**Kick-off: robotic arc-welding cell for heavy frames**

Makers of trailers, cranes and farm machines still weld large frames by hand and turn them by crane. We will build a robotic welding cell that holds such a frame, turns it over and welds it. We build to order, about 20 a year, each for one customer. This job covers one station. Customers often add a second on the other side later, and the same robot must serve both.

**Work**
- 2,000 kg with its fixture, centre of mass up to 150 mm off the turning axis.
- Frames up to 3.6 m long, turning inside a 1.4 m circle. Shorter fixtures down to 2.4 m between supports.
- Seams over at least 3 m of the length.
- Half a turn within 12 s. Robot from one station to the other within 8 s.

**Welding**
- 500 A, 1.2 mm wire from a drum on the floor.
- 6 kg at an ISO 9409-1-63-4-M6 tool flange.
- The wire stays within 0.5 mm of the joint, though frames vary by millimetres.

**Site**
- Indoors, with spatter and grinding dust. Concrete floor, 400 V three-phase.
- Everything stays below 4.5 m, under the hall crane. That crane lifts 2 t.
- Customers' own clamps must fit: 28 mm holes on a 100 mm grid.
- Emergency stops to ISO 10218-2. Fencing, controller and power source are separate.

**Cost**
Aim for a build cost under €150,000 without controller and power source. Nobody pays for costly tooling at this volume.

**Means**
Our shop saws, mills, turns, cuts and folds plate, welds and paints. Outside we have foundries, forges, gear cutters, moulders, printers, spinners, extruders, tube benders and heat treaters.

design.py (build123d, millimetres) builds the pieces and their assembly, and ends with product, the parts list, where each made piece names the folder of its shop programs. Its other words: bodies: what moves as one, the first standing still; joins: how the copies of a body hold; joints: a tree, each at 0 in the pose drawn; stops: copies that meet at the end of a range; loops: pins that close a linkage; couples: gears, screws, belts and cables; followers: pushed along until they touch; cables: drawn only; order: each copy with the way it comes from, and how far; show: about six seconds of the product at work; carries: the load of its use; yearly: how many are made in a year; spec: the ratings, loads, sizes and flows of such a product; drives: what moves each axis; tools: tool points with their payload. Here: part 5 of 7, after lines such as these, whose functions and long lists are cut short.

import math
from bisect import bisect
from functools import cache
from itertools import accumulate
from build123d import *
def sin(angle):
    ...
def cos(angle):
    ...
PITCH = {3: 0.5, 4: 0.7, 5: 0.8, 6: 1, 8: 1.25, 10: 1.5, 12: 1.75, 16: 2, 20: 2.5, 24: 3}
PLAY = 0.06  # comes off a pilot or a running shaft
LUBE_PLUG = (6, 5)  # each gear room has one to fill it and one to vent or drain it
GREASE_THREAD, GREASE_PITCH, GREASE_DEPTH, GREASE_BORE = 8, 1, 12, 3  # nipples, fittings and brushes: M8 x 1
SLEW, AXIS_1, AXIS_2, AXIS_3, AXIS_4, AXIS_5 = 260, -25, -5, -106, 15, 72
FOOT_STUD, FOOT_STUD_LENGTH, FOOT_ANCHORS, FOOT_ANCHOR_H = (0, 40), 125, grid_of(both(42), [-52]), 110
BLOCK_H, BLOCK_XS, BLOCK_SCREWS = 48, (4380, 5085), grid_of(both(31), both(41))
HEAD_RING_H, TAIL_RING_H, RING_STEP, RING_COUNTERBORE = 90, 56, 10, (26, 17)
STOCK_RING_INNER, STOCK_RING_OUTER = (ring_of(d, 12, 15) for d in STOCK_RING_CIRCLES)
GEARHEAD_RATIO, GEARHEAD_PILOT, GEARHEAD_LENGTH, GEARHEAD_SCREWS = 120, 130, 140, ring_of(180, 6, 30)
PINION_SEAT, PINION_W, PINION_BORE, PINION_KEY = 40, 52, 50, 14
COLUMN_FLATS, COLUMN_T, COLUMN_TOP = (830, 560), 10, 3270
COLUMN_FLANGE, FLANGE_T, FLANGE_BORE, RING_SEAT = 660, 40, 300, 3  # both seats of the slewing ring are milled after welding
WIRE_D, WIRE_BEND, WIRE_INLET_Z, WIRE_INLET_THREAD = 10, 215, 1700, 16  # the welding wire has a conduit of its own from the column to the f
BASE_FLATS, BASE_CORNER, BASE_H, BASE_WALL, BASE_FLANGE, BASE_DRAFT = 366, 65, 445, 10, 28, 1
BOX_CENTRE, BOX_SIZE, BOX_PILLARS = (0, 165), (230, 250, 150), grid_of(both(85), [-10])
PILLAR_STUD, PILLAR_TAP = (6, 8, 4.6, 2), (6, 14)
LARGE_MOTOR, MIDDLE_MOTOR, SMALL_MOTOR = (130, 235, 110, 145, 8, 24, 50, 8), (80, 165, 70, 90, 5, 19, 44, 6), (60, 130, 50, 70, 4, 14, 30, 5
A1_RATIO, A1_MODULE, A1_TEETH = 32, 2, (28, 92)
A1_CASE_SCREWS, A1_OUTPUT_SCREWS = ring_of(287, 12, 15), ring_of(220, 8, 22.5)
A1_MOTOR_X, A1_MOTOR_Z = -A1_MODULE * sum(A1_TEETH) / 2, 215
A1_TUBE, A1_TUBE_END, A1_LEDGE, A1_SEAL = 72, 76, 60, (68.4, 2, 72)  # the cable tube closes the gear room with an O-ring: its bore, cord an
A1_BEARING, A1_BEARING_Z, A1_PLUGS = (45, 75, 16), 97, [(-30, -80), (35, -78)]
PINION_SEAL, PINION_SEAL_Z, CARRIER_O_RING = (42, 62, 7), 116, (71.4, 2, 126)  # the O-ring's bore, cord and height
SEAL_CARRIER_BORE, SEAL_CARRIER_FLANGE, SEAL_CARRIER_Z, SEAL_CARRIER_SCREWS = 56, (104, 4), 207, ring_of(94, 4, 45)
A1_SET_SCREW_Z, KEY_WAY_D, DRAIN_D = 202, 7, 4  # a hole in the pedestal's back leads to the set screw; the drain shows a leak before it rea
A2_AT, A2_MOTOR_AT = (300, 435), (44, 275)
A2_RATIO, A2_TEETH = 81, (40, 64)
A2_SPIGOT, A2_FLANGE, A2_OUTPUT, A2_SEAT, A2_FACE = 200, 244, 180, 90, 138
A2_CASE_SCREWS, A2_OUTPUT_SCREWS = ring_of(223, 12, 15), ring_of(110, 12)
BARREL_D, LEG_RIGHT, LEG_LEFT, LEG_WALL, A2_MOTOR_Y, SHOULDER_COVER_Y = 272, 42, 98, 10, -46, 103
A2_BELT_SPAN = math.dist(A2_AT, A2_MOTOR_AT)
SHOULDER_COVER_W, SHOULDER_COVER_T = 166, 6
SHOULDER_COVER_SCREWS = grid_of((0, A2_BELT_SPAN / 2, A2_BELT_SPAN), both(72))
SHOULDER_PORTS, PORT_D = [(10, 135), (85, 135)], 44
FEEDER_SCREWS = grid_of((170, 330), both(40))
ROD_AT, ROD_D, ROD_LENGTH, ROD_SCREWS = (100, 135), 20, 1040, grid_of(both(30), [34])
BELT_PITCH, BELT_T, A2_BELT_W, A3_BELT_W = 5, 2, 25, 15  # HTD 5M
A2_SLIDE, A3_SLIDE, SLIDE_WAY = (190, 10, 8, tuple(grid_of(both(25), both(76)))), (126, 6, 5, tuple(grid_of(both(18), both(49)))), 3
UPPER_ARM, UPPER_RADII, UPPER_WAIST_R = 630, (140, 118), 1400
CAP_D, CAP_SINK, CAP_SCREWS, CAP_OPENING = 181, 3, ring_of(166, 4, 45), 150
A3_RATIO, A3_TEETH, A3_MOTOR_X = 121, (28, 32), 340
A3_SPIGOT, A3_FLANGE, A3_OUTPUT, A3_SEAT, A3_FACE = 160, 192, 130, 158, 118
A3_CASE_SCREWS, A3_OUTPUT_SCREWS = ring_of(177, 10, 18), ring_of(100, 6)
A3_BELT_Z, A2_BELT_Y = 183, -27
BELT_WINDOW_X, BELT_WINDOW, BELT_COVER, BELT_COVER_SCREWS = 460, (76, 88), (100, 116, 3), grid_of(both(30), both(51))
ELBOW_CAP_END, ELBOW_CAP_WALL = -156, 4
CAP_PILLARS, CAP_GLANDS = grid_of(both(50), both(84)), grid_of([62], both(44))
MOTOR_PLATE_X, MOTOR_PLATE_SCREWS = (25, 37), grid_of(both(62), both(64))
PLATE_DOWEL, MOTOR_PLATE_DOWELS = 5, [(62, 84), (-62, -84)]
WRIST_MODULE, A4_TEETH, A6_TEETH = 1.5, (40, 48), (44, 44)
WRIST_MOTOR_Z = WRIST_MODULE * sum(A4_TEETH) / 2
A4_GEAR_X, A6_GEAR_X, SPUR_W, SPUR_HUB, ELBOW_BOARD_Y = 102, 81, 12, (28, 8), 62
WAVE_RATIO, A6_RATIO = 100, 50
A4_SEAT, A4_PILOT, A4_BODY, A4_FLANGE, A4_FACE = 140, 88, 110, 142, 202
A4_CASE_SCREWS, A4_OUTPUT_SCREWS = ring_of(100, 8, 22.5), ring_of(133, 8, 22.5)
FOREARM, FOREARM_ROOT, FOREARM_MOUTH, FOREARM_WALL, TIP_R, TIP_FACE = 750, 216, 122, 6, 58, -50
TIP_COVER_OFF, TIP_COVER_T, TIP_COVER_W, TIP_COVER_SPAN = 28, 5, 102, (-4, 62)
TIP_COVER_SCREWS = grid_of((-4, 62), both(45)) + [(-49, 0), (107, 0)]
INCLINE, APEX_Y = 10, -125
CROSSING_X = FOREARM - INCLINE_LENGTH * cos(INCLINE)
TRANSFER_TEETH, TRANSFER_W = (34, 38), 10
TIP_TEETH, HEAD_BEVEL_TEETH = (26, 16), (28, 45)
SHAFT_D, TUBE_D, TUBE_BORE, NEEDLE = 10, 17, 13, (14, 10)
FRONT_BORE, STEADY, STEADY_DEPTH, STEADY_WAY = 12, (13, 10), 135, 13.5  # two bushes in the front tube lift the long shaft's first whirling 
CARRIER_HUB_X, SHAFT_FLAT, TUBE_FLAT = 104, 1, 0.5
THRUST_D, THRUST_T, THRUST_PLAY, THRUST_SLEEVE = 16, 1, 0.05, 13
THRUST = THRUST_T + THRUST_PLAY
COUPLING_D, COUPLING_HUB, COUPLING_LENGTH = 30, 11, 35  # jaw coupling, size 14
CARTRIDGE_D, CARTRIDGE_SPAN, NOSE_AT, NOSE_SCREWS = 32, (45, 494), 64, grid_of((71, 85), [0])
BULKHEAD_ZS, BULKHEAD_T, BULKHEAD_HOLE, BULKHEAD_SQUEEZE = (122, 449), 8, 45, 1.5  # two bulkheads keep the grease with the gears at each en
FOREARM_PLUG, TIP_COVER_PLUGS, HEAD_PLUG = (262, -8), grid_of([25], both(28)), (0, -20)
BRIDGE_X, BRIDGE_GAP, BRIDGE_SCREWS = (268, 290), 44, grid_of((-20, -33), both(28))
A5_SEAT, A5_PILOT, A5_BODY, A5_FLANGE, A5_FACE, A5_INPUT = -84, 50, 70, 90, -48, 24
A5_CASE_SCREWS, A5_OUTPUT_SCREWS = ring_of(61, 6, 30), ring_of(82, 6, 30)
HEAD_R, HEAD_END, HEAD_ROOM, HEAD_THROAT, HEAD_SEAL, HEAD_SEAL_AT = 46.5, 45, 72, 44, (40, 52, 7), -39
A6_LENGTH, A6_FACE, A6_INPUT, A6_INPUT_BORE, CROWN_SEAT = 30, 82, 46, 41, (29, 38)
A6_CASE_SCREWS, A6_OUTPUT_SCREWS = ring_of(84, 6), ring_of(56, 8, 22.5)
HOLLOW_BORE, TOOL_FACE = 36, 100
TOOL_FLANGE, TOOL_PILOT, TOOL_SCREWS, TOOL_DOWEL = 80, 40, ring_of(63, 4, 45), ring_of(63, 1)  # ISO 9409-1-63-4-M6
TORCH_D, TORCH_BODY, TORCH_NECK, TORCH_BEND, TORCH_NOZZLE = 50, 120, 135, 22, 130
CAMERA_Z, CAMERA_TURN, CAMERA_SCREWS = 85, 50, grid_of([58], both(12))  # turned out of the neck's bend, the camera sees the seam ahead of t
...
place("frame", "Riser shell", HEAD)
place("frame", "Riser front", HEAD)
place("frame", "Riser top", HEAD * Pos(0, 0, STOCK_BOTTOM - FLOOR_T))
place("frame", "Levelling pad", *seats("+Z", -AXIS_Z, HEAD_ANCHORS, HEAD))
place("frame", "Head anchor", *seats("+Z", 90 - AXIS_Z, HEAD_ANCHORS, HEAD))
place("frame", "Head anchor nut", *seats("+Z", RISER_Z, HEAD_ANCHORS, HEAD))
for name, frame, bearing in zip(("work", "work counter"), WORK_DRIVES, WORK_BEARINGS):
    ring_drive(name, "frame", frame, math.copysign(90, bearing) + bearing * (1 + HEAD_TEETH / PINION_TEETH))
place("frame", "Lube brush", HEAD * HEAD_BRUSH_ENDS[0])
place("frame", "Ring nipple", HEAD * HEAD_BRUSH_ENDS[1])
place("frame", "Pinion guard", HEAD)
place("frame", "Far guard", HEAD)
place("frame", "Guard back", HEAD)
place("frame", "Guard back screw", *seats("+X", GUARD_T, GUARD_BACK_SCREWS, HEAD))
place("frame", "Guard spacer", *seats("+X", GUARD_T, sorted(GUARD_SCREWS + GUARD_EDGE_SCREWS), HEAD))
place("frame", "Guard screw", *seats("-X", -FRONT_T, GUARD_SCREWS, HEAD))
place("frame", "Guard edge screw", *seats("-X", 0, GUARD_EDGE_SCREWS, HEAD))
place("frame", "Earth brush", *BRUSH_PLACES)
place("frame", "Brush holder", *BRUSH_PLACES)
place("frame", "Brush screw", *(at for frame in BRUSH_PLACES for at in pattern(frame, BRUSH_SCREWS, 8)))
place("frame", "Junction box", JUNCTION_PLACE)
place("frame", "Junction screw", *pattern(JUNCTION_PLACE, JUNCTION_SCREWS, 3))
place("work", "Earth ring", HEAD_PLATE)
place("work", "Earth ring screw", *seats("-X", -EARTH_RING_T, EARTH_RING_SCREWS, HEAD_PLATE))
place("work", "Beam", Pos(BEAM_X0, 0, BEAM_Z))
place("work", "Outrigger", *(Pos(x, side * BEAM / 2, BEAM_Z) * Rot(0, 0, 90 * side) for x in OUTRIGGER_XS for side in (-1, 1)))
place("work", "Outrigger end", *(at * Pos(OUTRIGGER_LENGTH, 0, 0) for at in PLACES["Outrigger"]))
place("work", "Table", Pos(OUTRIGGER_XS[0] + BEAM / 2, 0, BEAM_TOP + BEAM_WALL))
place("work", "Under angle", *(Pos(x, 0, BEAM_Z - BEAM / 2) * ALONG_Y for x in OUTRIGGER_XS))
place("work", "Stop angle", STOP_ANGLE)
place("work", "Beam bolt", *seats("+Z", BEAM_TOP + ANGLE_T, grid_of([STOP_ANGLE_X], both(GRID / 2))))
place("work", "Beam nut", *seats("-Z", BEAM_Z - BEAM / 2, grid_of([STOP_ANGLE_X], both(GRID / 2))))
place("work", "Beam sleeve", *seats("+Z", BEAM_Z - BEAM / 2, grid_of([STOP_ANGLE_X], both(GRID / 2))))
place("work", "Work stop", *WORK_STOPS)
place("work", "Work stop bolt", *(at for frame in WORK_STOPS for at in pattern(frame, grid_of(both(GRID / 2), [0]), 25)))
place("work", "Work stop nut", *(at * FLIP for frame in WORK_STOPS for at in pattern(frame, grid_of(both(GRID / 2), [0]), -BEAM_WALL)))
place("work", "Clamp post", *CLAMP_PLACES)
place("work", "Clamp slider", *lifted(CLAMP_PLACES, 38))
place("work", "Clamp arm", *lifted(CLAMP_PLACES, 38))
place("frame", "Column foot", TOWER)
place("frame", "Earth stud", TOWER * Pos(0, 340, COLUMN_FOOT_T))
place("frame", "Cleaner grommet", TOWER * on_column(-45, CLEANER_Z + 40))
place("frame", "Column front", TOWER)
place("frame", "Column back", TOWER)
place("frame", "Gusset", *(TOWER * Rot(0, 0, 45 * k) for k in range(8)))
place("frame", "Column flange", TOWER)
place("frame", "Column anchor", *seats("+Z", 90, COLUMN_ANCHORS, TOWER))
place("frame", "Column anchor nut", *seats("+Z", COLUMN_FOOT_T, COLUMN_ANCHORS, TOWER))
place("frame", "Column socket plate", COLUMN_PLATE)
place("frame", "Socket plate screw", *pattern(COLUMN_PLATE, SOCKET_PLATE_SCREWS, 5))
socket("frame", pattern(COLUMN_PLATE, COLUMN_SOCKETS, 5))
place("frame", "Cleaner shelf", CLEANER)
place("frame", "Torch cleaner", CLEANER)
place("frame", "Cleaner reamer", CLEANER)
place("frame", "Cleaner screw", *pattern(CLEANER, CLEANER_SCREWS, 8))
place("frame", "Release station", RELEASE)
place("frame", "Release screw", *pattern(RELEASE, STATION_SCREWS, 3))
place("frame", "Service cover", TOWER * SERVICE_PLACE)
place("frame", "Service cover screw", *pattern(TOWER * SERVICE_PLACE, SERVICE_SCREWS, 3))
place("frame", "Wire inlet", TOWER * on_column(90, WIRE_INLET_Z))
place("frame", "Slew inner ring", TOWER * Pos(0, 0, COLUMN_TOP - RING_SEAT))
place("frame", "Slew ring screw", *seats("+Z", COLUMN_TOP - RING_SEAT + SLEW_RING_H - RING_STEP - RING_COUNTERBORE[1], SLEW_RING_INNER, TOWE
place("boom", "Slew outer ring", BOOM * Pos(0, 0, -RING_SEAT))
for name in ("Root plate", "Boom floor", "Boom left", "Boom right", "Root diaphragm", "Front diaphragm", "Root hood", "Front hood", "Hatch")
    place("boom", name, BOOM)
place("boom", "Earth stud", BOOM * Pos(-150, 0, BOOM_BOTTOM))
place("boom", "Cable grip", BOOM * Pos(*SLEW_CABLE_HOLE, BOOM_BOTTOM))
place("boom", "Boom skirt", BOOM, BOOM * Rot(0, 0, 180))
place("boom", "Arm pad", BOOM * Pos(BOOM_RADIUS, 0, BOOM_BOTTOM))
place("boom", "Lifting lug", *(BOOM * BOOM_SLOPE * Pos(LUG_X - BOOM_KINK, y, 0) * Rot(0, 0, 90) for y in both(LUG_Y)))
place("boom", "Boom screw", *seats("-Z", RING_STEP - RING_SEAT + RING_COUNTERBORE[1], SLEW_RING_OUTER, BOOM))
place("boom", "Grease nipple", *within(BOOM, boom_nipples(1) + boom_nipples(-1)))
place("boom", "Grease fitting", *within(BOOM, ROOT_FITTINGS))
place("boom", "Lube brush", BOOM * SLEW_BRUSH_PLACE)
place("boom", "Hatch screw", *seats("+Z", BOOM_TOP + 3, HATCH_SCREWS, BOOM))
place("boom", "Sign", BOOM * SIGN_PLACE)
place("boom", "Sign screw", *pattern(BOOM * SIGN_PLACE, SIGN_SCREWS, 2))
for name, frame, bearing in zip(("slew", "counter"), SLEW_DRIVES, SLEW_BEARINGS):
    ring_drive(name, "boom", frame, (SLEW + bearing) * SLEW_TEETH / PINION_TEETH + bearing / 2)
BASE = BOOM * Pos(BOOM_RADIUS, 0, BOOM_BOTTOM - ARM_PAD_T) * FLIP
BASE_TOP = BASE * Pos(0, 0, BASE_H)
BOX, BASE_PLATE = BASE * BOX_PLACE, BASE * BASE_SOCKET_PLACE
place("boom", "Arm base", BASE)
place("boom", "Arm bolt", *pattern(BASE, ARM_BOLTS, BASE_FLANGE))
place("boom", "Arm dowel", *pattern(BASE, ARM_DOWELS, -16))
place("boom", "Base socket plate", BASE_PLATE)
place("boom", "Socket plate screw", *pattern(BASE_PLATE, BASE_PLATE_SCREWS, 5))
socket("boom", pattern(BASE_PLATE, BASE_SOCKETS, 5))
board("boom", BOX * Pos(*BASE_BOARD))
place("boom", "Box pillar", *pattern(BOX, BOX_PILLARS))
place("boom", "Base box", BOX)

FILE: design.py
place("boom", "Box screw", *pattern(BOX, BOX_PILLARS, BOX_SIZE[2]))
place("boom", "A1 case", BASE_TOP)
place("boom", "A1 O-ring", BASE_TOP * Pos(0, 0, -10))
place("boom", "A1 case screw", *pattern(BASE_TOP, A1_CASE_SCREWS, 22))

# Shoulder
SHOULDER = BASE_TOP * Rot(0, 0, AXIS_1)
A1_MOTOR = SHOULDER * Pos(A1_MOTOR_X, 0, A1_MOTOR_Z) * Rot(0, 180, 0)
A2_MOTOR = SHOULDER * A2_MOTOR_PLACE
A2_CASE = SHOULDER * on_leg(-A2_SEAT, way="-Y")[0]
A2_BELT = SHOULDER * BELT_LINE * seats("+Y", A2_BELT_Y)[0]
SIDE = SHOULDER * SHOULDER_COVER_PLACE
FEEDER, ROD = SIDE * Pos(0, 0, SHOULDER_COVER_T), SHOULDER * ROD_PLACE
BALANCER = ROD * Pos(ROD_LENGTH - 75, 0, ROD_OFF) * ALONG_X * Rot(0, 0, 180)
place("shoulder", "A1 output", SHOULDER)
place("shoulder", "A1 cable grip", SHOULDER * Pos(0, 0, A1_TUBE_END + 0.5 - FLANGE_T) * FLIP)
place("shoulder", "A1 tube seal", SHOULDER * Pos(0, 0, A1_SEAL[2]))
place("shoulder", "Lube plug", *within(SHOULDER, SHOULDER_PLUGS))
place("shoulder", "A1 output screw", *seats("-Z", -A1_DEPTH, A1_OUTPUT_SCREWS, SHOULDER))
place("axis 1 gear", "A1 centre gear", SHOULDER)
place("shoulder", "Shoulder", SHOULDER)
A1_PINION_PLACE = SHOULDER * Pos(A1_MOTOR_X, 0, 0) * Rot(0, 0, 180)
motor("Large motor", "shoulder", "axis 1 rotor", A1_MOTOR, LARGE_MOTOR, A1_PINION_PLACE)
place("axis 1 rotor", "A1 pinion", A1_PINION_PLACE)
place("axis 1 rotor", "Pinion bearing inner", A1_PINION_PLACE * Pos(0, 0, A1_BEARING_Z))
place("shoulder", "Pinion bearing outer", A1_PINION_PLACE * Pos(0, 0, A1_BEARING_Z))
place("shoulder", "Seal carrier", A1_PINION_PLACE)
place("shoulder", "Pinion seal", A1_PINION_PLACE * Pos(0, 0, PINION_SEAL_Z))
place("shoulder", "Carrier O-ring", A1_PINION_PLACE * Pos(0, 0, CARRIER_O_RING[2]))
place("shoulder", "Seal carrier screw", *pattern(A1_PINION_PLACE, SEAL_CARRIER_SCREWS, SEAL_CARRIER_SPAN[1]))
set_screw("axis 1 rotor", "A1 set screw", A1_PINION_PLACE, key_top(LARGE_MOTOR[5], LARGE_MOTOR[7]), 8, A1_SET_SCREW_Z)
motor("Large motor", "shoulder", "axis 2 rotor", A2_MOTOR, LARGE_MOTOR, A2_BELT, "A2 motor screw")
belt_drive("A2", "axis 2", "shoulder", A2_MOTOR, LARGE_MOTOR, A2_SLIDE, A2_BELT, A2_BELT_SPAN, A2_BELT_W, A2_CASE, 8)
place("shoulder", "A2 case", A2_CASE)
place("shoulder", "A2 O-ring", A2_CASE * Pos(0, 0, -10))
place("shoulder", "A2 case screw", *pattern(A2_CASE, A2_CASE_SCREWS, 22))
place("shoulder", "Shoulder cover", SIDE)
place("boom", "Cable bush", BOX * Pos(*BOX_PORT))
place("shoulder", "Cable bush", *seats("-Y", -LEG_RIGHT, SHOULDER_PORTS, SHOULDER), *pattern(SIDE, SHOULDER_COVER_PORTS, SHOULDER_COVER_T))
place("boom", "Cable bush", BASE)
place("shoulder", "Shoulder cover screw", *pattern(SIDE, SHOULDER_COVER_SCREWS, SHOULDER_COVER_T))
place("shoulder", "Wire feeder", FEEDER)
place("shoulder", "Feeder screw", *pattern(FEEDER, FEEDER_SCREWS, 5))
place("shoulder", "Rod holder", ROD)
place("shoulder", "Rod holder screw", *pattern(ROD, ROD_SCREWS, ROD_FOOT))
place("shoulder", "Balancer rod", ROD * Pos(-45, 0, ROD_OFF) * ALONG_X)
place("shoulder", "Rod set screw", *pattern(ROD, ROD_SET_SCREWS, ROD_TOP), BALANCER * BALANCER_SCREW[0])
place("shoulder", "Hose balancer", BALANCER)

# Upper arm
UPPER = SHOULDER * Pos(A2_AT[0], 0, A2_AT[1]) * Rot(90, 0, AXIS_2)
A3_CASE = UPPER * Pos(UPPER_ARM, 0, A3_SEAT) * FLIP
A3_MOTOR = UPPER * A3_MOTOR_PLACE
A3_BELT = UPPER * Pos(A3_MOTOR_X, 0, A3_BELT_Z)
place("upper arm", "A2 output", UPPER * Pos(0, 0, A2_SEAT))
place("upper arm", "Upper arm", UPPER)
place("upper arm", "A2 output washer", *pattern(UPPER, A2_OUTPUT_SCREWS, A2_BOLT_Z))
place("upper arm", "A2 output screw", *pattern(UPPER, A2_OUTPUT_SCREWS, A2_BOLT_Z + WASHER[12][2]))
place("upper arm", "A3 case", A3_CASE)
place("upper arm", "A3 O-ring", A3_CASE * Pos(0, 0, -10))
place("upper arm", "A3 case screw", *pattern(A3_CASE, A3_CASE_SCREWS, 18))
motor("Middle motor", "upper arm", "axis 3 rotor", A3_MOTOR, MIDDLE_MOTOR, A3_BELT)
belt_drive("A3", "axis 3", "upper arm", A3_MOTOR, MIDDLE_MOTOR, A3_SLIDE, A3_BELT, UPPER_ARM - A3_MOTOR_X, A3_BELT_W, A3_CASE, 6)
place("upper arm", "Joint cap", *within(UPPER, CAP_PLACES))
place("upper arm", "Joint cap screw", *(at for cap in CAP_PLACES for at in pattern(UPPER * cap, CAP_SCREWS, 6)))
place("upper arm", "Belt cover", UPPER * BELT_COVER_PLACE)
place("upper arm", "Belt cover screw", *pattern(UPPER * BELT_COVER_PLACE, BELT_COVER_SCREWS, BELT_COVER[2]))
place("upper arm", "Conduit clip", UPPER * CONDUIT_CLIP_PLACE)
place("upper arm", "Conduit clip screw", UPPER * CONDUIT_CLIP_PLACE * Pos(0, 0, 2))

# Elbow
A3_TURNED = UPPER * Pos(UPPER_ARM, 0, 0) * Rot(0, 0, AXIS_3)
ELBOW = A3_TURNED * Rot(-90, 0, 0)
A4_MOTOR, A5_MOTOR, A6_MOTOR = seats("+X", MOTOR_PLATE_X[0], WRIST_MOTORS, ELBOW)
A4_CASE = ELBOW * Pos(A4_SEAT, 0, 0) * ALONG_X
GLANDS = seats("-X", ELBOW_CAP_END, CAP_GLANDS, ELBOW)
A4_PINION_PLACE, A6_PINION_PLACE = ELBOW * Pos(A4_GEAR_X, 0, WRIST_MOTOR_Z) * ALONG_X * Rot(0, 0, 180), ELBOW * Pos(A6_GEAR_X, 0, -WRIST_MOTOR_Z) * ALONG_X
A4_GEAR_PLACE = ELBOW * Pos(A4_GEAR_X, 0, 0) * ALONG_X * Rot(0, 0, 180 / A4_TEETH[1])
COUPLING = ELBOW * Pos(A6_GEAR_X - THRUST - COUPLING_LENGTH, 0, 0) * ALONG_X
SMALL_KEY = key_top(SMALL_MOTOR[5], SMALL_MOTOR[7])
place("elbow", "A3 output", A3_TURNED * Pos(0, 0, A3_SEAT) * FLIP)
place("elbow", "A3 output screw", *pattern(A3_TURNED, A3_OUTPUT_SCREWS, A3_SEAT + A3_DEPTH - 11))
place("elbow", "Elbow housing", ELBOW)
place("elbow", "Motor plate", ELBOW)
place("elbow", "Motor plate screw", *seats("-X", MOTOR_PLATE_X[0], MOTOR_PLATE_SCREWS, ELBOW))
motor("Small motor", "elbow", "axis 4 rotor", A4_MOTOR, SMALL_MOTOR, A4_PINION_PLACE)
motor("Small motor", "elbow", "axis 5 rear shaft", A5_MOTOR, SMALL_MOTOR, COUPLING)
motor("Small motor", "elbow", "axis 6 rotor", A6_MOTOR, SMALL_MOTOR, A6_PINION_PLACE)

place("elbow", "Plate dowel", *seats("+X", MOTOR_PLATE_X[0], MOTOR_PLATE_DOWELS, ELBOW))
place("elbow", "Lube plug", *within(ELBOW, ELBOW_PLUGS))
place("axis 4 rotor", "A4 pinion", A4_PINION_PLACE)
set_screw("axis 4 rotor", "Wrist set screw", A4_PINION_PLACE, SMALL_KEY, 5, A4_PINION_SEAT[1] + MOTOR_PINION_BORE / 3)
place("axis 5 rear shaft", "Motor hub", COUPLING)
place("axis 5 rear shaft", "Coupling spider", COUPLING)
set_screw("axis 5 rear shaft", "Wrist set screw", COUPLING, SMALL_KEY, 5, COUPLING_HUB / 2)
place("axis 6 rotor", "A6 pinion", A6_PINION_PLACE)
set_screw("axis 6 rotor", "Wrist set screw", A6_PINION_PLACE, SMALL_KEY, 5, A6_PINION_SEAT[1] + MOTOR_PINION_BORE / 3)
place("axis 4 input", "A4 gear", A4_GEAR_PLACE)
place("axis 4 input", "A4 generator", clocked(A4_CASE, A4_GEAR_PLACE))
place("elbow", "A4 case", A4_CASE)
place("elbow", "A4 case screw", *seats("-X", ELBOW_BULKHEAD, A4_CASE_SCREWS, ELBOW))
board("elbow", ELBOW * ELBOW_BOARD)
place("elbow", "Cap pillar", *seats("-X", MOTOR_PLATE_X[0], CAP_PILLARS, ELBOW))
place("elbow", "Elbow cap", ELBOW)
place("elbow", "Elbow cap washer", *seats("-X", PILLAR_END - PILLAR_NOSE[1], CAP_PILLARS, ELBOW))
place("elbow", "Elbow cap screw", *lifted(PLACES["Elbow cap washer"], WASHER[6][2]))
place("elbow", "Cable gland", *GLANDS)
place("elbow", "Gland nut", *(at * FLIP for at in lifted(GLANDS, -ELBOW_CAP_WALL)))

# Forearm
FORE = ELBOW * Rot(AXIS_4, 0, 0)
REAR, FRONT = FORE * ALONG_X, FORE * INCLINED
A5_CASE = FORE * seats("+Y", A5_SEAT, TIP)[0]
CROSSING, APEX = Vector(CROSSING_X, 0, 0), Vector(FOREARM, APEX_Y, 0)
LEANING, AHEAD, LEFT = Vector(cos(INCLINE), -sin(INCLINE), 0), Vector(1, 0, 0), Vector(0, 1, 0)


def bevel_pair(frame, apex, first, second, teeth):
    """Both gears of a pair, whose axes leave the apex; the first has a tooth where the second has a gap."""
    on = lambda axis, mate: frame * Location(Plane(apex, mate - axis * mate.dot(axis), axis))
    return on(first, second), on(second, first) * Rot(0, 0, 180 / teeth)


place("forearm", "A4 output", FORE * Pos(A4_SEAT, 0, 0) * ALONG_X)
place("forearm", "A4 output screw", *seats("-X", A4_FACE - 16, A4_OUTPUT_SCREWS, FORE))
place("forearm", "Forearm", FORE)
place("forearm", "Carrier plate", REAR)
place("forearm", "Bridge", FORE)
place("forearm", "Bridge screw", *seats("-X", A4_FACE, BRIDGE_SCREWS, FORE))
place("forearm", "Cartridge", FRONT)
place("forearm", "Bulkhead seal", *(FRONT * Pos(0, 0, z - 2) for z in BULKHEAD_ZS))
place("forearm", "Lube plug", *within(FORE, FOREARM_PLUGS), *pattern(FORE * TIP_COVER_PLACE, TIP_COVER_PLUGS, TIP_COVER_T))
place("forearm", "Nose block", FRONT)
place("forearm", "Tip cover", FORE * TIP_COVER_PLACE)
place("forearm", "Tip cover screw", *pattern(FORE * TIP_COVER_PLACE, TIP_COVER_SCREWS + NOSE_SCREWS, TIP_COVER_T))
for owner, frame, ends in (("axis 6 rear tube", REAR, (CARRIER_HUB_X, FOREARM_ROOT - 2)), ("axis 5 front tube", FRONT, (CARTRIDGE_SPAN[0], CARTRIDGE_SPAN[1] - 5))):
    place("forearm", "Tube bearing outer", *(frame * Pos(0, 0, z) for z in ends))
    place(owner, "Tube bearing inner", *(frame * Pos(0, 0, z) for z in ends))
A6_GEAR_PLACE, SHAFT_HUB = ELBOW * Pos(A6_GEAR_X, 0, 0) * ALONG_X * Rot(0, 0, 180 / A6_TEETH[1]), COUPLING * Pos(0, 0, COUPLING_LENGTH) * FLIP
place("axis 6 rear tube", "Rear tube", clocked(REAR, A6_GEAR_PLACE))
place("axis 6 rear tube", "A6 gear", A6_GEAR_PLACE)
set_screw("axis 6 rear tube", "Wrist set screw", A6_GEAR_PLACE, TUBE_LEVEL, 5, A6_GEAR_SCREW_Z)
place("axis 6 rear tube", "Needle bearing", REAR * Pos(0, 0, REAR_TUBE_SPAN[0]), REAR * Pos(0, 0, REAR_TUBE_SPAN[1] - NEEDLE[1]))
place("axis 5 rear shaft", "Rear shaft", clocked(REAR, SHAFT_HUB))
place("axis 5 rear shaft", "Shaft hub", SHAFT_HUB)
set_screw("axis 5 rear shaft", "Shaft hub screw", SHAFT_HUB, SHAFT_LEVEL, 10, COUPLING_HUB / 2)
place("axis 5 rear shaft", "Thrust washer", REAR * Pos(0, 0, A6_GEAR_X - THRUST))
place("axis 5 rear shaft", "Thrust sleeve", REAR * Pos(0, 0, REAR_SHAFT_SPAN[1] - REAR_SHAFT_FLATS[1][1] - THRUST_SLEEVE + 0.2))
place("axis 5 front tube", "Front tube", FRONT)
place("axis 5 front tube", "Needle bearing", FRONT * Pos(0, 0, FRONT_TUBE_SPAN[0]), FRONT * Pos(0, 0, FRONT_TUBE_SPAN[1] - NEEDLE[1]))
place("axis 5 front tube", "Steady bush", *lifted(within(FRONT, FRONT_TUBE_ENDS), -STEADY_DEPTH - STEADY[1]))
place("axis 6 front shaft", "Thrust washer", FRONT * Pos(0, 0, FRONT_TUBE_SPAN[0] - THRUST), FRONT * Pos(0, 0, FRONT_TUBE_SPAN[1] + THRUST_PLAY))
BEVELS = [(("axis 6 rear tube", "A6 rear cone gear"), ("axis 6 front shaft", "A6 front cone gear"), bevel_pair(FORE, CROSSING, AHEAD, LEANING, TRANSFER_TEETH[0])),
          (("axis 5 rear shaft", "A5 rear cone gear"), ("axis 5 front tube", "A5 front cone gear"), bevel_pair(FORE, CROSSING, AHEAD, LEANING, TRANSFER_TEETH[1])),
          (("axis 5 front tube", "A5 bevel pinion"), ("axis 5 input", "A5 bevel gear"), bevel_pair(FORE, APEX, -LEANING, LEFT, TIP_TEETH[0])),
          (("axis 6 front shaft", "A6 tip bevel"), ("axis 6 cross shaft", "A6 tip bevel"), bevel_pair(FORE, APEX, -LEANING, LEFT, TIP_TEETH[1]))]
place("forearm", "A5 case", A5_CASE)
place("forearm", "A5 case screw", *seats("-Y", A5_WALL, about(TIP[0], A5_CASE_SCREWS), FORE))
place("axis 5 input", "A5 generator", A5_CASE)

# Wrist and torch
WRIST = FORE * Pos(FOREARM, 0, 0) * Rot(0, AXIS_5, 0)
SPINDLE, CROSS = WRIST * ALONG_X, WRIST * seats("-Y", 0)[0]
TOOL = WRIST * seats("+X", TOOL_FACE)[0] * Rot(0, 0, 90)
CAMERA, A6_CASE = TOOL * Pos(0, 0, CAMERA_Z) * Rot(0, 0, CAMERA_TURN), WRIST * seats("+X", HEAD_END)[0]
BEVELS.append((("axis 6 cross shaft", "A6 bevel pinion"), ("axis 6 input", "A6 crown gear"), bevel_pair(WRIST, Vector(), -LEFT, AHEAD, HEAD_BEVEL_TEETH[1])))
for first, second, places in BEVELS:
    place(*first, places[0])
    place(*second, places[1])
place("wrist", "A5 output", WRIST * seats("+Y", A5_SEAT)[0])
place("wrist", "A5 output screw", *seats("-Y", A5_FACE - 10, A5_OUTPUT_SCREWS, WRIST))
place("wrist", "Wrist head", WRIST)
place("wrist", "Quill", CROSS)
place("wrist", "Needle bearing", CROSS * Pos(0, 0, QUILL_SPAN[0]), CROSS * Pos(0, 0, QUILL_SPAN[1] - NEEDLE[1]))
place("axis 6 front shaft", "Front shaft", clocked(FRONT, PLACES["A6 tip bevel"][0]))
place("axis 6 cross shaft", "Cross shaft", clocked(CROSS, PLACES["A6 tip bevel"][1]))
place("axis 6 cross shaft", "Thrust washer", CROSS * Pos(0, 0, QUILL_SPAN[0] - THRUST), CROSS * Pos(0, 0, QUILL_SPAN[1] + THRUST_PLAY))
place("wrist", "Lip seal", SPINDLE * Pos(0, 0, HEAD_SEAL_AT))
place("wrist", "Lube plug", *within(WRIST, HEAD_PLUGS))
place("wrist", "A6 case", A6_CASE)
place("wrist", "A6 case screw", *pattern(A6_CASE, A6_CASE_SCREWS, A6_LENGTH))
place("axis 6 input", "A6 generator", A6_CASE)
place("flange", "A6 output", TOOL * Pos(0, 0, HEAD_END - TOOL_FACE))
place("flange", "A6 output screw", *pattern(TOOL, A6_OUTPUT_SCREWS))
place("flange", "Hollow shaft", TOOL * Pos(0, 0, -TOOL_FACE))
place("flange", "Tool dowel", *pattern(TOOL, TOOL_DOWEL, -10))
place("flange", "Hose bush", TOOL * Pos(0, 0, HOLLOW_SHAFT[0][1] - TOOL_FACE) * FLIP)
place("flange", "Torch mount", TOOL)
place("flange", "Torch screw", *pattern(TOOL, TOOL_SCREWS, 7))
place("flange", "Torch neck", TOOL)
place("flange", "Torch nozzle", TOOL * TORCH_BEND_PLACE)
place("flange", "Camera bracket", CAMERA)
place("flange", "Camera set screw", CAMERA * seats("-X", -TORCH_D / 2 + PLAY / 2 - 10, [(0, 6)])[0])
place("flange", "Seam camera", CAMERA)
place("flange", "Camera screw", *seats("-Z", 0, CAMERA_SCREWS, CAMERA))


# ---------------------------------------------------------------- The product

STEEL = "mild steel S235"
CREAM, RED, DARK, SCALE = "#d3d1bf paint", "#d2473c paint", "#2c2e35 paint", "#4b4951 paint"
ZINC, BRIGHT, BLACKENED, ANODISED = "zinc steel", "steel", "blackened steel", "aluminium"
MOTOR_BLACK, BLACK_PLASTIC, RUBBER = "#23252e paint", "black plastic", "black rubber"

LARGE_SERVO = "AC servo motor 400 V 3 kW, 9.5 Nm, 3000 rpm, with 24 V brake and absolute encoder"
MIDDLE_SERVO = "AC servo motor 400 V 1 kW, 3.2 Nm, 6000 rpm, with 24 V brake and absolute encoder"
SMALL_SERVO = "AC servo motor 400 V 400 W, 1.27 Nm, 6000 rpm, with 24 V brake and absolute encoder"
GEAR_MOTOR = "helical gear motor 400 V 370 W, 160 Nm, 17.5 rpm, with brake, absolute encoder and thermal protector in its winding"
GEARHEAD = f"planetary gearbox {GEARHEAD_RATIO}:1, 1000 Nm"
A1_REDUCER = f"hollow cycloidal reducer {A1_RATIO}:1, 1200 Nm, with main bearings, centre gear and cable tube"
A2_REDUCER = f"cycloidal reducer {A2_RATIO}:1, 1080 Nm, with main bearings and input shaft"
A3_REDUCER = f"cycloidal reducer {A3_RATIO}:1, 410 Nm, with main bearings and input shaft"
A4_REDUCER = f"hollow strain wave reducer size 32, {WAVE_RATIO}:1, with crossed roller bearing"
A5_REDUCER = f"hollow strain wave reducer size 20, {WAVE_RATIO}:1, with crossed roller bearing"
A6_REDUCER = f"large-bore strain wave reducer FBS-25-{A6_RATIO}-2UH, {A6_RATIO}:1, 22 Nm, 3600 rpm, with crossed roller bearing"
HEAD_RING = "slewing ring bearing 780, 128 outer teeth, module 6, with dowel holes and two grease ports"
TAIL_RING = "slewing ring bearing 780, plain, with dowel holes and two grease ports"
SLEW_RING = "slewing ring bearing 580, 62 inner teeth, module 6, with two grease ports"
STATION_UNIT = "push-button station 24 V with two-channel emergency stop"
CLAMP = "screw clamp for 28 mm welding tables"
BRUSH_UNIT = "welding earth brush 300 A, spring-loaded copper-graphite, in an insulating holder"
CLEANER_UNIT = "torch cleaning station 24 V"
TORCH = "water-cooled MIG torch 500 A with collision sensor"


def stud_thread(d, length, start=0, pitch=None):
    return [{"male": True, "d": d, "pitch": pitch or PITCH[d], "from": [0, 0, -start], "to": [0, 0, -start - length]}]


PILLAR_THREAD = stud_thread(*PILLAR_STUD[:2], PILLAR_STUD[3])
GREASE_STUD = stud_thread(GREASE_THREAD, 8, pitch=GREASE_PITCH)


def made(folder, material, finish, tapped=None):
    return {"folder": folder, "material": material, "finish": finish, **({"threads": tapped} if tapped else {})}


def unit(what, finish, grams, material, tapped=None):
    return {"bought": what, "finish": finish, "grams": grams, "material": material, **({"threads": tapped} if tapped else {})}


PIECES = {
    "Bed channel": made("bed_channel", STEEL, CREAM),
    "Cross member": made("cross_member", STEEL, CREAM),
    "Rail pad": made("rail_pad", STEEL, CREAM),
    "Bed end": made("bed_end", STEEL, CREAM),
    "Socket end": made("socket_end", STEEL, CREAM),
    "Stop plate": made("stop_plate", STEEL, CREAM),
    "Stop plate bolt": {"bought": "ISO4017 M12x25"},
    "Rack carrier": made("rack_carrier", STEEL, CREAM),
    "Cable tray": made("cable_tray", STEEL, CREAM),
    "Chain post": made("chain_post", STEEL, CREAM),
    "Chain bracket": unit("end bracket of an energy chain, with strain relief", BLACK_PLASTIC, 75, "PA6-GF30"),
    "Chain screw": {"bought": "ISO4762 M6x12"},
    "Travel stop": made("travel_stop", STEEL, CREAM),
    "Foot": made("foot", STEEL, CREAM),
    "Bed anchor": unit("bonded anchor stud M16", ZINC, 175, "steel C45", stud_thread(16, FOOT_ANCHOR_H)),
    "Bed anchor nut": {"bought": "ISO4032 M16"},
    "Levelling stud": {"bought": "ROD M24x125"},
    "Levelling nut": {"bought": "ISO4032 M24"},
    "Lock nut": {"bought": "ISO4032 M24"},
    "Rail": unit("linear guide, size 35", BRIGHT, 25000, "bearing steel 100Cr6"),
    "Rail screw": {"bought": "ISO4762 M8x25"},
    "Rail cap": unit("cap for a profile rail's screw hole, 14 mm", BLACK_PLASTIC, 0.6, "PA6"),
    "Rail block": unit("linear guide, size 35", BRIGHT, 1600, "bearing steel 100Cr6", threads(seats("+Z", BLOCK_H, BLOCK_SCREWS), 10, 24)),
    "Rack": made("rack", "steel C45", BRIGHT),
    "Rack screw": {"bought": "ISO4762 M10x55"},
    "Deck cover 1": made("deck_cover_1", STEEL, CREAM),
    "Deck cover 2": made("deck_cover_2", STEEL, CREAM),
    "Deck cover 3": made("deck_cover_3", STEEL, CREAM),
    "Deck cover 4": made("deck_cover_4", STEEL, CREAM),
    "Deck cover 5": made("deck_cover_5", STEEL, CREAM),
    "Deck cover 6": made("deck_cover_6", STEEL, CREAM),
    "Cover wall 1": made("cover_wall_1", STEEL, CREAM),
    "Cover wall 2": made("cover_wall_2", STEEL, CREAM),
    "Cover wall 3": made("cover_wall_3", STEEL, CREAM),
    "Cover wall 4": made("cover_wall_4", STEEL, CREAM),
    "Cover wall 5": made("cover_wall_5", STEEL, CREAM),
    "Cover wall 6": made("cover_wall_6", STEEL, CREAM),
    "Wiper": unit("wiper strip 20 x 6 for telescopic covers", RUBBER, 150, "rubber NBR"),
    "Cover catch": made("cover_catch", STEEL, CREAM),
    "Cover shoe": made("cover_shoe", "acetal (POM)", "white plastic"),
    "Shoe screw": {"bought": "ISO10642 M5x20"},
    "Cover end": made("cover_end", STEEL, CREAM),
    "Cover end screw": {"bought": "ISO4762 M6x25"},
    "Carriage": made("carriage", STEEL, CREAM),
    "Carriage dog": made("travel_stop", STEEL, CREAM),
    "Block screw": {"bought": "ISO10642 M10x35"},
    "Cover lug": made("cover_lug", STEEL, CREAM),
    "Cover lug screw": {"bought": "ISO4762 M8x20"},
    "Travel motor": unit(GEAR_MOTOR, "#5d6f80 paint", 21000, "cast iron"),
    "Travel motor shaft": unit(GEAR_MOTOR, BRIGHT, 4000, "steel C45", threads(seats("-Z", TRAVEL_PINION_Z + 1), 10, 24)),
    "Travel motor screw": {"bought": "ISO4762 M10x30"},
    "Travel pinion": made("travel_pinion", "case-hardening steel 16MnCr5", BLACKENED),
    "Travel pinion washer": made("travel_pinion_washer", STEEL, ZINC),
    "Travel pinion screw": {"bought": "ISO4762 M10x25"},
    "Stock floor": made("stock_floor", STEEL, CREAM),
    "Head front": made("head_front", STEEL, CREAM),
    "Tail front": made("tail_front", STEEL, CREAM),
    "Head shell": made("head_shell", STEEL, CREAM),
    "Tail shell": made("tail_shell", STEEL, CREAM),
    "Stock roof": made("stock_roof", STEEL, CREAM),
    "Stock bolt": {"bought": "ISO4762 M16x40"},
    "Roof plug": unit("snap-in blanking plug for a 30 mm hole", "#d3d1bf plastic", 4, "HDPE"),
    "Stock door": made("stock_door", STEEL, CREAM),
    "Door hinge": unit("weld-on lift-off hinge 80 mm", CREAM, 130, STEEL),
    "Door spacer": unit("weld-on spacer 14 x 6.6 x 18", CREAM, 17, STEEL),
    "Door screw": unit("wing screw DIN 316 M6 x 30", ZINC, 16, "steel C45", stud_thread(6, 30)),
    "Side cover": made("side_cover", STEEL, CREAM),
    "Side cover screw": {"bought": "ISO7380 M6x12"},
    "Eye bolt": unit("lifting eye bolt DIN 580 M16", ZINC, 280, "steel C45", stud_thread(16, 27)),

    "Roof bolt": {"bought": "ISO4017 M16x30"},
    "Roof nut": {"bought": "ISO4032 M16"},
    "Button station": unit(STATION_UNIT, "#c9ccc6 plastic", 600, "PA6"),
    "Stop collar": unit(STATION_UNIT, "#e8c21a plastic", 10, "PA6"),
    "Stop button": unit(STATION_UNIT, "#d0201c plastic", 40, "PA6"),
    "Push button": unit(STATION_UNIT, BLACK_PLASTIC, 25, "PA6"),
    "Station screw": {"bought": "ISO7380 M5x12"},
    "Cable clip": unit("cable P-clip 15", ZINC, 12, "steel C45"),
    "Clip screw": {"bought": "ISO7380 M5x10"},
    "Head inner ring": unit(HEAD_RING, BLACKENED, 58000, "alloy steel 42CrMo4"),
    "Head outer ring": unit(HEAD_RING, BLACKENED, 72000, "alloy steel 42CrMo4", threads(seats("+Z", HEAD_RING_H, STOCK_RING_OUTER), 16, 34)),
    "Head ring screw": {"bought": "ISO4762 M16x90"},
    "Tail inner ring": unit(TAIL_RING, BLACKENED, 33000, "alloy steel 42CrMo4"),
    "Tail outer ring": unit(TAIL_RING, BLACKENED, 46000, "alloy steel 42CrMo4", threads(seats("+Z", TAIL_RING_H, STOCK_RING_OUTER), 16, 34)),
    "Tail ring screw": {"bought": "ISO4762 M16x55"},
    "Ring dowel": {"bought": "ISO2338 10x30"},
    "Ring nipple": unit("grease nipple DIN 71412 A, M8 x 1", ZINC, 5, "steel C45", GREASE_STUD),
    "Lube brush": unit("round lubrication brush 30 x 60, with hollow stem M8 x 1", BLACK_PLASTIC, 35, "PA6", stud_thread(GREASE_THREAD, 10, pitch=GREASE_PITCH)),
    "Faceplate": made("faceplate", STEEL, CREAM),
    "Faceplate screw": {"bought": "ISO4762 M16x50"},
    "Faceplate dowel": {"bought": "ISO2338 10x70"},
    "Adapter plate": made("adapter_plate", STEEL, SCALE),
    "Adapter screw": {"bought": "ISO4762 M16x50", "finish": ZINC},
    "Bracket angle": made("bracket_angle", STEEL, DARK),
    "Fork angle": made("fork_angle", STEEL, DARK),
    "Angle washer": {"bought": "ISO7089 M16"},
    "Angle bolt": {"bought": "ISO4017 M16x35"},
    "Beam bolt": {"bought": "ISO4017 M24x250"},
    "Beam nut": {"bought": "ISO4032 M24"},
    "Fork bush": unit("hardened steel bush 25 x 36 x 13", BLACKENED, 54, "steel C45"),
    "Base plate": made("base_plate", STEEL, CREAM),
    "Riser shell": made("riser_shell", STEEL, CREAM),
    "Riser front": made("riser_front", STEEL, CREAM),
    "Riser top": made("riser_top", STEEL, CREAM),
    "Levelling pad": made("levelling_pad", STEEL, DARK),
    "Head anchor": unit("bonded anchor stud M20", ZINC, 220, "steel C45", stud_thread(20, 90)),
    "Head anchor nut": {"bought": "ISO4032 M20"},
    "Gearhead case": unit(GEARHEAD, MOTOR_BLACK, 11000, "ductile iron", threads(seats("-Z", -GEARHEAD_LENGTH, motor_screws(LARGE_MOTOR)), 8, 18)),
    "Gearhead output": unit(GEARHEAD, BRIGHT, 7500, "alloy steel 42CrMo4", threads(seats("+Z", PINION_SEAT + PINION_W - 1), 12, 30)),
    "Gearhead input": unit(GEARHEAD, BRIGHT, 450, "alloy steel 42CrMo4"),
    "Gearhead screw": {"bought": "ISO4762 M12x40"},
    "Ring pinion": made("ring_pinion", "case-hardening steel 16MnCr5", BLACKENED),
    "Ring pinion washer": made("ring_pinion_washer", STEEL, ZINC),
    "Ring pinion bolt": {"bought": "ISO4017 M12x30"},
    "Large motor stator": unit(LARGE_SERVO, MOTOR_BLACK, 10500, "aluminium 6061-T6"),
    "Large motor rotor": unit(LARGE_SERVO, BRIGHT, 3500, "steel C45"),
    "Large motor screw": {"bought": "ISO4762 M8x25"},
    "Pinion guard": made("pinion_guard", STEEL, RED),
    "Far guard": made("far_guard", STEEL, RED),
    "Guard back": made("guard_back", STEEL, RED),
    "Guard back screw": {"bought": "ISO4762 M8x16"},
    "Guard spacer": made("guard_spacer", STEEL, RED),
    "Guard screw": {"bought": "ISO4762 M8x50"},
    "Guard edge screw": {"bought": "ISO4762 M8x20"},
    "Earth brush": unit(BRUSH_UNIT, "copper", 900, "copper"),
    "Brush holder": unit(BRUSH_UNIT, "#5a3a26 plastic", 140, "bakelite"),
    "Brush screw": {"bought": "ISO4762 M8x25"},
    "Junction box": unit("junction box IP65 with terminals and keyed sockets", CREAM, 2200, "steel C45"),
    "Junction screw": {"bought": "ISO7380 M6x12"},
    "Earth ring": made("earth_ring", "copper", "copper"),
    "Earth ring screw": {"bought": "ISO10642 M6x16"},
    "Beam": made("beam", STEEL, DARK),
    "Outrigger": made("outrigger", STEEL, DARK),
    "Outrigger end": made("outrigger_end", STEEL, DARK),
    "Beam sleeve": unit("spacer sleeve 25 x 27.8, cut to length", BLACKENED, 180, "steel C45"),
    "Table": made("table", STEEL, DARK),
    "Under angle": made("under_angle", STEEL, DARK),
    "Stop angle": made("stop_angle", STEEL, SCALE),
    "Work stop": made("work_stop", STEEL, DARK),
    "Work stop bolt": {"bought": "ISO4017 M24x65"},
    "Work stop nut": {"bought": "ISO4032 M24"},
    "Clamp post": unit(CLAMP, BLACKENED, 1500, "steel C45"),
    "Clamp slider": unit(CLAMP, "#e8c21a paint", 700, "steel C45"),
    "Clamp arm": unit(CLAMP, BLACKENED, 650, "steel C45"),
    "Column foot": made("column_foot", STEEL, RED),
    "Column front": made("column_front", STEEL, RED),
    "Column back": made("column_back", STEEL, RED),
    "Gusset": made("gusset", STEEL, RED),
    "Column flange": made("column_flange", STEEL, RED),
    "Column anchor": unit("bonded anchor stud M24", ZINC, 320, "steel C45", stud_thread(24, 90)),
    "Column anchor nut": {"bought": "ISO4032 M24"},
    "Column socket plate": made("column_socket_plate", STEEL, RED),
    "Socket plate screw": {"bought": "ISO4762 M6x16"},
    "Cable socket": unit("heavy-duty connector, size 24 B, keyed, with hood and six contact modules", "#8d9094 paint", 750, "aluminium A380"),
    "Weld coupling": unit("insulated bulkhead coupling for a MIG hose, 500 A, with gas, water and control passages", BLACK_PLASTIC, 600, "PA6-GF30"),
    "Socket screw": {"bought": "ISO4762 M4x10"},
    "Cleaner shelf": made("cleaner_shelf", STEEL, RED),
    "Torch cleaner": unit(CLEANER_UNIT, "#9a9da2 paint", 4500, "aluminium 6061-T6"),
    "Cleaner reamer": unit(CLEANER_UNIT, RED, 500, "aluminium 6061-T6"),
    "Cleaner screw": {"bought": "ISO4762 M8x16"},
    "Release station": unit("brake release station 24 V, with key switch and six hold-to-run buttons", "#c9ccc6 plastic", 800, "PA6"),
    "Release screw": {"bought": "ISO7380 M5x12"},
    "Service cover": made("service_cover", STEEL, RED),
    "Service cover screw": {"bought": "ISO7380 M6x12"},
    "Wire inlet": unit("insulated bulkhead quick coupling M16 for a 10 mm wire conduit", BLACK_PLASTIC, 30, "PA6-GF30", stud_thread(WIRE_INLET_THREAD, COLUMN_T)),
    "Slew inner ring": unit(SLEW_RING, BLACKENED, 46000, "alloy steel 42CrMo4"),
    "Slew outer ring": unit(SLEW_RING, BLACKENED, 54000, "alloy steel 42CrMo4"),
    "Slew ring screw": {"bought": "ISO4762 M16x100"},
    "Root plate": made("root_plate", STEEL, CREAM),
    "Boom floor": made("boom_floor", STEEL, CREAM),
    "Boom left": made("boom_left", STEEL, CREAM),
    "Boom right": made("boom_right", STEEL, CREAM),
    "Root diaphragm": made("root_diaphragm", STEEL, CREAM),
    "Front diaphragm": made("front_diaphragm", STEEL, CREAM),
    "Root hood": made("root_hood", STEEL, CREAM),
    "Front hood": made("front_hood", STEEL, CREAM),
    "Hatch": made("hatch", STEEL, CREAM),
    "Boom skirt": made("boom_skirt", STEEL, CREAM),
    "Arm pad": made("arm_pad", STEEL, CREAM),
    "Lifting lug": made("lifting_lug", STEEL, CREAM),
    "Boom screw": {"bought": "ISO4762 M16x100"},
    "Grease nipple": unit("bulkhead grease nipple M8 x 1, with tube fitting", ZINC, 12, "steel C45", GREASE_STUD),
    "Grease fitting": unit("straight fitting M8 x 1 for 6 mm grease tube", ZINC, 14, "steel C45", GREASE_STUD),
    "Hatch screw": {"bought": "ISO7380 M6x12"},
    "Sign": made("sign", STEEL, "#e9e9e6 paint"),
    "Sign screw": {"bought": "ISO7380 M6x10"},
    "Arm base": made("arm_base", "ductile iron", CREAM, threads([BOX_PLACE * Pos(*p) for p in BOX_PILLARS], 6, BASE_WALL)),
    "Arm bolt": {"bought": "ISO4762 M16x45"},
    "Arm dowel": {"bought": "ISO2338 8x30"},
    "Base socket plate": made("base_socket_plate", STEEL, CREAM),
    "Brake board": made("brake_board", "FR4", "green"),
    "Board spacer": unit("spacer sleeve 3.4 x 6 x 8", "white plastic", 0.2, "PA6"),
    "Board screw": {"bought": "ISO4762 M3x16"},
    "Box pillar": made("box_pillar", "free-cutting steel 11SMnPb30", ZINC, PILLAR_THREAD),
    "Base box": made("base_box", STEEL, CREAM),
    "Box screw": {"bought": "ISO4762 M6x12"},
    "A1 case": unit(A1_REDUCER, BLACKENED, 7500, "alloy steel 42CrMo4"),
    "A1 output": unit(A1_REDUCER, BRIGHT, 15000, "alloy steel 42CrMo4"),
    "A1 centre gear": unit(A1_REDUCER, BRIGHT, 3500, "alloy steel 42CrMo4"),
    "A1 O-ring": unit("O-ring 255 x 3", RUBBER, 7, "rubber NBR"),
    "A1 tube seal": unit("O-ring 68 x 2", RUBBER, 1, "rubber NBR"),
    "A1 case screw": {"bought": "ISO4762 M10x40"},
    "A1 output screw": {"bought": "ISO4762 M12x100"},
    "Shoulder": made("shoulder", "ductile iron", CREAM),
    "Lube plug": unit("hexagon socket screw plug M6, with thread sealant", ZINC, 1, "steel C45", stud_thread(*LUBE_PLUG)),
    "A1 pinion": made("a1_pinion", "case-hardening steel 16MnCr5", BLACKENED),
    "Pinion bearing outer": unit("ball bearing 6009, open", BRIGHT, 170, "bearing steel 100Cr6"),
    "Pinion bearing inner": unit("ball bearing 6009, open", BRIGHT, 75, "bearing steel 100Cr6"),
    "Seal carrier": made("seal_carrier", "aluminium 6061-T6", ANODISED),
    "Pinion seal": unit("radial shaft seal 42 x 62 x 7", RUBBER, 18, "rubber FKM"),
    "Carrier O-ring": unit("O-ring 70 x 2", RUBBER, 1, "rubber NBR"),
    "Seal carrier screw": {"bought": "ISO10642 M4x12"},
    "A1 set screw": {"bought": "ISO4026 M6x8"},
    "A2 slide": made("a2_slide", STEEL, CREAM),
    "A2 motor screw": {"bought": "ISO4762 M8x20"},
    "A2 slide washer": {"bought": "ISO7089 M8"},
    "A2 slide screw": {"bought": "ISO4762 M8x25"},
    "A2 set screw": {"bought": "ISO4026 M6x8"},
    "A2 motor pulley": unit("toothed pulley HTD 5M-25, 40 teeth, keyed", BRIGHT, 660, "steel C45", threads(*hub_screw(LARGE_MOTOR))),
    "A2 pulley": unit("toothed pulley HTD 5M-25, 64 teeth, keyed", BRIGHT, 1700, "steel C45", threads(*hub_screw(LARGE_MOTOR))),
    "A2 belt": unit("toothed belt HTD 865-5M-25", RUBBER, 85, "rubber CR"),
    "A2 case": unit(A2_REDUCER, BLACKENED, 5000, "alloy steel 42CrMo4"),
    "A2 output": unit(A2_REDUCER, BRIGHT, 11500, "alloy steel 42CrMo4", threads(seats("+Z", A2_HEIGHT, A2_OUTPUT_SCREWS), 12, 24)),
    "A2 input": unit(A2_REDUCER, BRIGHT, 700, "alloy steel 42CrMo4"),
    "A2 O-ring": unit("O-ring 194 x 3", RUBBER, 5, "rubber NBR"),
    "A2 case screw": {"bought": "ISO4762 M10x40"},
    "A2 output washer": {"bought": "ISO7089 M12"},
    "A2 output screw": {"bought": "ISO4762 M12x40"},
    "Shoulder cover": made("shoulder_cover", "aluminium 5052-H32", CREAM),
    "Shoulder cover screw": {"bought": "ISO10642 M6x12"},
    "Wire feeder": unit("robot wire feeder 42 V 100 W, four rolls, with gas valve", RED, 6500, "aluminium 6061-T6"),
    "Feeder screw": {"bought": "ISO4762 M6x12"},
    "Rod holder": made("rod_holder", "aluminium 6061-T6", CREAM),
    "Rod holder screw": {"bought": "ISO4762 M10x25"},
    "Balancer rod": made("balancer_rod", "alloy steel 42CrMo4", ZINC),
    "Rod set screw": {"bought": "ISO4026 M6x10"},
    "Hose balancer": unit("spring balancer 2 to 4 kg, with rod hanger", "#8d9094 paint", 2000, "aluminium 6061-T6", threads(BALANCER_SCREW, 6, ROD_D / 2)),
    "Upper arm": made("upper_arm", "aluminium A356", CREAM),
    "A3 case": unit(A3_REDUCER, BLACKENED, 3300, "alloy steel 42CrMo4"),
    "A3 output": unit(A3_REDUCER, BRIGHT, 5200, "alloy steel 42CrMo4"),
    "A3 input": unit(A3_REDUCER, BRIGHT, 500, "alloy steel 42CrMo4"),
    "A3 O-ring": unit("O-ring 154 x 3", RUBBER, 4, "rubber NBR"),
    "A3 case screw": {"bought": "ISO4762 M8x35"},
    "A3 output screw": {"bought": "ISO4762 M10x70"},
    "Middle motor stator": unit(MIDDLE_SERVO, MOTOR_BLACK, 3000, "aluminium 6061-T6"),
    "Middle motor rotor": unit(MIDDLE_SERVO, BRIGHT, 1000, "steel C45"),
    "Middle motor screw": {"bought": "ISO4762 M5x12"},
    "A3 motor pulley": unit("toothed pulley HTD 5M-15, 28 teeth, keyed", BRIGHT, 240, "steel C45", threads(*hub_screw(MIDDLE_MOTOR))),
    "A3 pulley": unit("toothed pulley HTD 5M-15, 32 teeth, keyed", BRIGHT, 290, "steel C45", threads(*hub_screw(MIDDLE_MOTOR))),
    "A3 belt": unit("toothed belt HTD 730-5M-15", RUBBER, 45, "rubber CR"),
    "A3 slide": made("a3_slide", STEEL, CREAM),
    "A3 slide washer": {"bought": "ISO7089 M5"},
    "A3 slide screw": {"bought": "ISO4762 M5x16"},
    "A3 set screw": {"bought": "ISO4026 M5x6"},
    "Joint cap": made("joint_cap", "aluminium 6061-T6", RED),
    "Joint cap screw": {"bought": "ISO10642 M5x12"},
    "Belt cover": made("belt_cover", "aluminium 5052-H32", CREAM),
    "Belt cover screw": {"bought": "ISO7380 M5x12"},
    "Conduit clip": unit("cable P-clip 19", BLACKENED, 14, "steel C45"),
    "Conduit clip screw": {"bought": "ISO7380 M5x10"},
    "Elbow housing": made("elbow_housing", "aluminium A356", CREAM),
    "Motor plate": made("motor_plate", "aluminium 6061-T6", ANODISED, threads(seats("-X", MOTOR_PLATE_X[0], CAP_PILLARS), 6, 12)),
    "Motor plate screw": {"bought": "ISO4762 M6x25"},
    "Plate dowel": {"bought": "ISO2338 5x20"},
    "Wrist set screw": {"bought": "ISO4026 M4x5"},
    "Small motor stator": unit(SMALL_SERVO, MOTOR_BLACK, 1300, "aluminium 6061-T6"),
    "Small motor rotor": unit(SMALL_SERVO, BRIGHT, 400, "steel C45"),
    "Small motor screw": {"bought": "ISO4762 M4x16"},
    "A6 pinion": made("a6_pinion", "case-hardening steel 16MnCr5", BLACKENED),
    "A6 gear": made("a6_gear", "case-hardening steel 16MnCr5", BLACKENED),
    "A4 pinion": made("a4_pinion", "case-hardening steel 16MnCr5", BLACKENED),
    "A4 gear": made("a4_gear", "case-hardening steel 16MnCr5", BLACKENED),
    "A4 case": unit(A4_REDUCER, BRIGHT, 1250, "alloy steel 42CrMo4", threads(seats("-Z", 0, A4_CASE_SCREWS), 5, 13)),
    "A4 output": unit(A4_REDUCER, BRIGHT, 1300, "alloy steel 42CrMo4"),
    "A4 generator": unit(A4_REDUCER, BRIGHT, 650, "alloy steel 42CrMo4"),
    "A4 case screw": {"bought": "ISO4762 M5x25"},
    "A4 output screw": {"bought": "ISO4762 M5x40"},
    "Cap pillar": made("cap_pillar", "aluminium 6061-T6", ANODISED, PILLAR_THREAD),
    "Elbow cap": made("elbow_cap", "PA12", RED),
    "Elbow cap washer": unit("large washer ISO 7093 M6", ZINC, 3, "steel C45"),
    "Elbow cap screw": {"bought": "ISO4762 M6x12"},
    "Carriage grommet": unit("open rubber grommet for a 90 mm hole", RUBBER, 16, "rubber EPDM"),
    "Cleaner grommet": unit("open rubber grommet for a 22 mm hole", RUBBER, 2, "rubber EPDM"),
    "Hose bush": unit("open rubber grommet for a 36 mm hole", RUBBER, 4, "rubber EPDM"),
    "Cable grip": unit("split cable clamp for a 110 mm hole, nine cables", RUBBER, 450, "rubber EPDM"),
    "A1 cable grip": unit("split cable clamp for a 64 mm hole, ten cables", RUBBER, 110, "rubber EPDM"),
    "Earth stud": unit("weld-on earthing boss 30 mm with M8 stud, lug and nut", ZINC, 65, STEEL),
    "Cable bush": unit("open rubber grommet for a 44 mm hole", "black rubber", 6, "rubber EPDM"),
    "Cable gland": unit("cable gland M25 x 1.5", BLACK_PLASTIC, 20, "PA6", stud_thread(25, 10, pitch=1.5)),
    "Gland nut": unit("gland lock nut M25 x 1.5", BLACK_PLASTIC, 4, "PA6", [{"male": False, "d": 25, "pitch": 1.5, "from": [0, 0, 0], "to": [0, 0, 4]}]),
    "Forearm": made("forearm", "aluminium A356", RED),
    "Carrier plate": made("carrier_plate", "aluminium 6061-T6", ANODISED),
    "Bridge": made("bridge", "aluminium 6061-T6", ANODISED),
    "Bridge screw": {"bought": "ISO10642 M4x25"},
    "Cartridge": made("cartridge", "structural steel S355", BLACKENED),
    "Bulkhead seal": unit("rubber sealing sleeve 35 x 46.5 x 12", RUBBER, 11, "rubber NBR"),
    "Nose block": made("nose_block", "aluminium 6061-T6", ANODISED),
    "Tip cover": made("tip_cover", "aluminium 5052-H32", RED),
    "Tip cover screw": {"bought": "ISO10642 M4x12"},
    "Tube bearing outer": {"bought": "BEARING 6803"},
    "Tube bearing inner": {"bought": "BEARING 6803"},
    "Needle bearing": unit("drawn cup needle bearing HK1010", BRIGHT, 4, "bearing steel 100Cr6"),
    "Rear tube": made("rear_tube", "alloy steel 42CrMo4", BRIGHT),
    "Rear shaft": made("rear_shaft", "hardened shaft steel", BRIGHT),
    "Motor hub": unit("jaw coupling hub, size 14, bore 14, keyed", ANODISED, 20, "aluminium 6061-T6", threads(COUPLING_SCREW, 4, 5.8)),
    "Shaft hub": unit("jaw coupling hub, size 14, bore 10", ANODISED, 22, "aluminium 6061-T6", threads(COUPLING_SCREW, 4, 10)),
    "Shaft hub screw": {"bought": "ISO4026 M4x10"},
    "Coupling spider": unit("jaw coupling spider, size 14, backlash-free, 12 Nm", "#d0201c plastic", 4, "TPE"),
    "Thrust washer": unit("bronze thrust washer 10 x 16 x 1", "bronze", 1, "phosphor bronze"),
    "Thrust sleeve": unit("bronze bush 10 x 16 x 13", "bronze", 14, "phosphor bronze"),
    "Front tube": made("front_tube", "alloy steel 42CrMo4", BRIGHT),
    "Steady bush": unit("sintered bronze bush 10 x 13 x 10, oil-filled", "bronze", 4, "sintered bronze"),
    "Front shaft": made("front_shaft", "hardened shaft steel", BRIGHT),
    "A6 rear cone gear": unit("conical gear, module 1, 34 teeth, bore 17", BRIGHT, 48, "case-hardening steel 16MnCr5"),
    "A6 front cone gear": unit("conical gear, module 1, 34 teeth, bore 10", BRIGHT, 70, "case-hardening steel 16MnCr5"),
    "A5 rear cone gear": unit("conical gear, module 1, 38 teeth, bore 10", BRIGHT, 78, "case-hardening steel 16MnCr5"),
    "A5 front cone gear": unit("conical gear, module 1, 38 teeth, bore 17", BRIGHT, 70, "case-hardening steel 16MnCr5"),
    "A5 bevel pinion": unit("angular bevel gear, module 1.5, 26 teeth, bore 17", BRIGHT, 48, "case-hardening steel 16MnCr5"),
    "A5 bevel gear": unit("angular bevel gear, module 1.5, 26 teeth, bore 24", BRIGHT, 36, "case-hardening steel 16MnCr5"),
    "A6 tip bevel": unit("angular bevel gear, module 1.5, 16 teeth", BRIGHT, 12, "case-hardening steel 16MnCr5"),
    "A6 bevel pinion": unit("bevel pinion, module 1.5, 28 teeth", BRIGHT, 66, "case-hardening steel 16MnCr5"),
    "A6 crown gear": unit("bevel crown gear, module 1.5, 45 teeth", BRIGHT, 138, "case-hardening steel 16MnCr5"),
    "A5 case": unit(A5_REDUCER, BRIGHT, 330, "alloy steel 42CrMo4", threads(seats("-Z", 0, A5_CASE_SCREWS), 4, 10.4)),
    "A5 output": unit(A5_REDUCER, BRIGHT, 380, "alloy steel 42CrMo4"),
    "A5 generator": unit(A5_REDUCER, BRIGHT, 140, "alloy steel 42CrMo4"),
    "A5 case screw": {"bought": "ISO4762 M4x16"},
    "A5 output screw": {"bought": "ISO4762 M3x16"},
    "Wrist head": made("wrist_head", "aluminium 7075-T6", ANODISED),
    "Quill": made("quill", "alloy steel 42CrMo4", BLACKENED),
    "Cross shaft": made("cross_shaft", "hardened shaft steel", BRIGHT),
    "Lip seal": unit("radial shaft seal 40 x 52 x 7", RUBBER, 9, "rubber NBR"),
    "A6 case": unit(A6_REDUCER, BRIGHT, 740, "alloy steel 42CrMo4"),
    "A6 output": unit(A6_REDUCER, BRIGHT, 320, "alloy steel 42CrMo4", threads(seats("+Z", A6_HEIGHT, A6_OUTPUT_SCREWS), 4, 10)),
    "A6 generator": unit(A6_REDUCER, BRIGHT, 240, "alloy steel 42CrMo4"),
    "A6 case screw": {"bought": "ISO4762 M4x40"},
    "A6 output screw": {"bought": "ISO10642 M4x25"},
    "Hollow shaft": made("hollow_shaft", "alloy steel 42CrMo4", BRIGHT),
    "Tool dowel": {"bought": "ISO2338 6x16"},
    "Torch mount": unit(TORCH, BLACK_PLASTIC, 900, "aluminium 6061-T6"),
    "Torch neck": unit(TORCH, "chrome", 450, "copper"),
    "Torch nozzle": unit(TORCH, "copper", 220, "copper"),
    "Torch screw": {"bought": "ISO4762 M6x16"},
    "Camera bracket": made("camera_bracket", "aluminium 6061-T6", ANODISED),
    "Camera set screw": {"bought": "ISO4026 M5x10"},
    "Seam camera": unit("laser seam camera 24 V 6 W", "#3f66a8 paint", 550, "aluminium 6061-T6", threads(seats("-Z", 12, CAMERA_SCREWS), 4, 11)),
    "Camera screw": {"bought": "ISO4762 M4x20"},
}

if __name__ == "__main__":
    assembly = Compound(children=[
        *[at * make_bed_channel() for at in PLACES["Bed channel"]],  # Bed channel
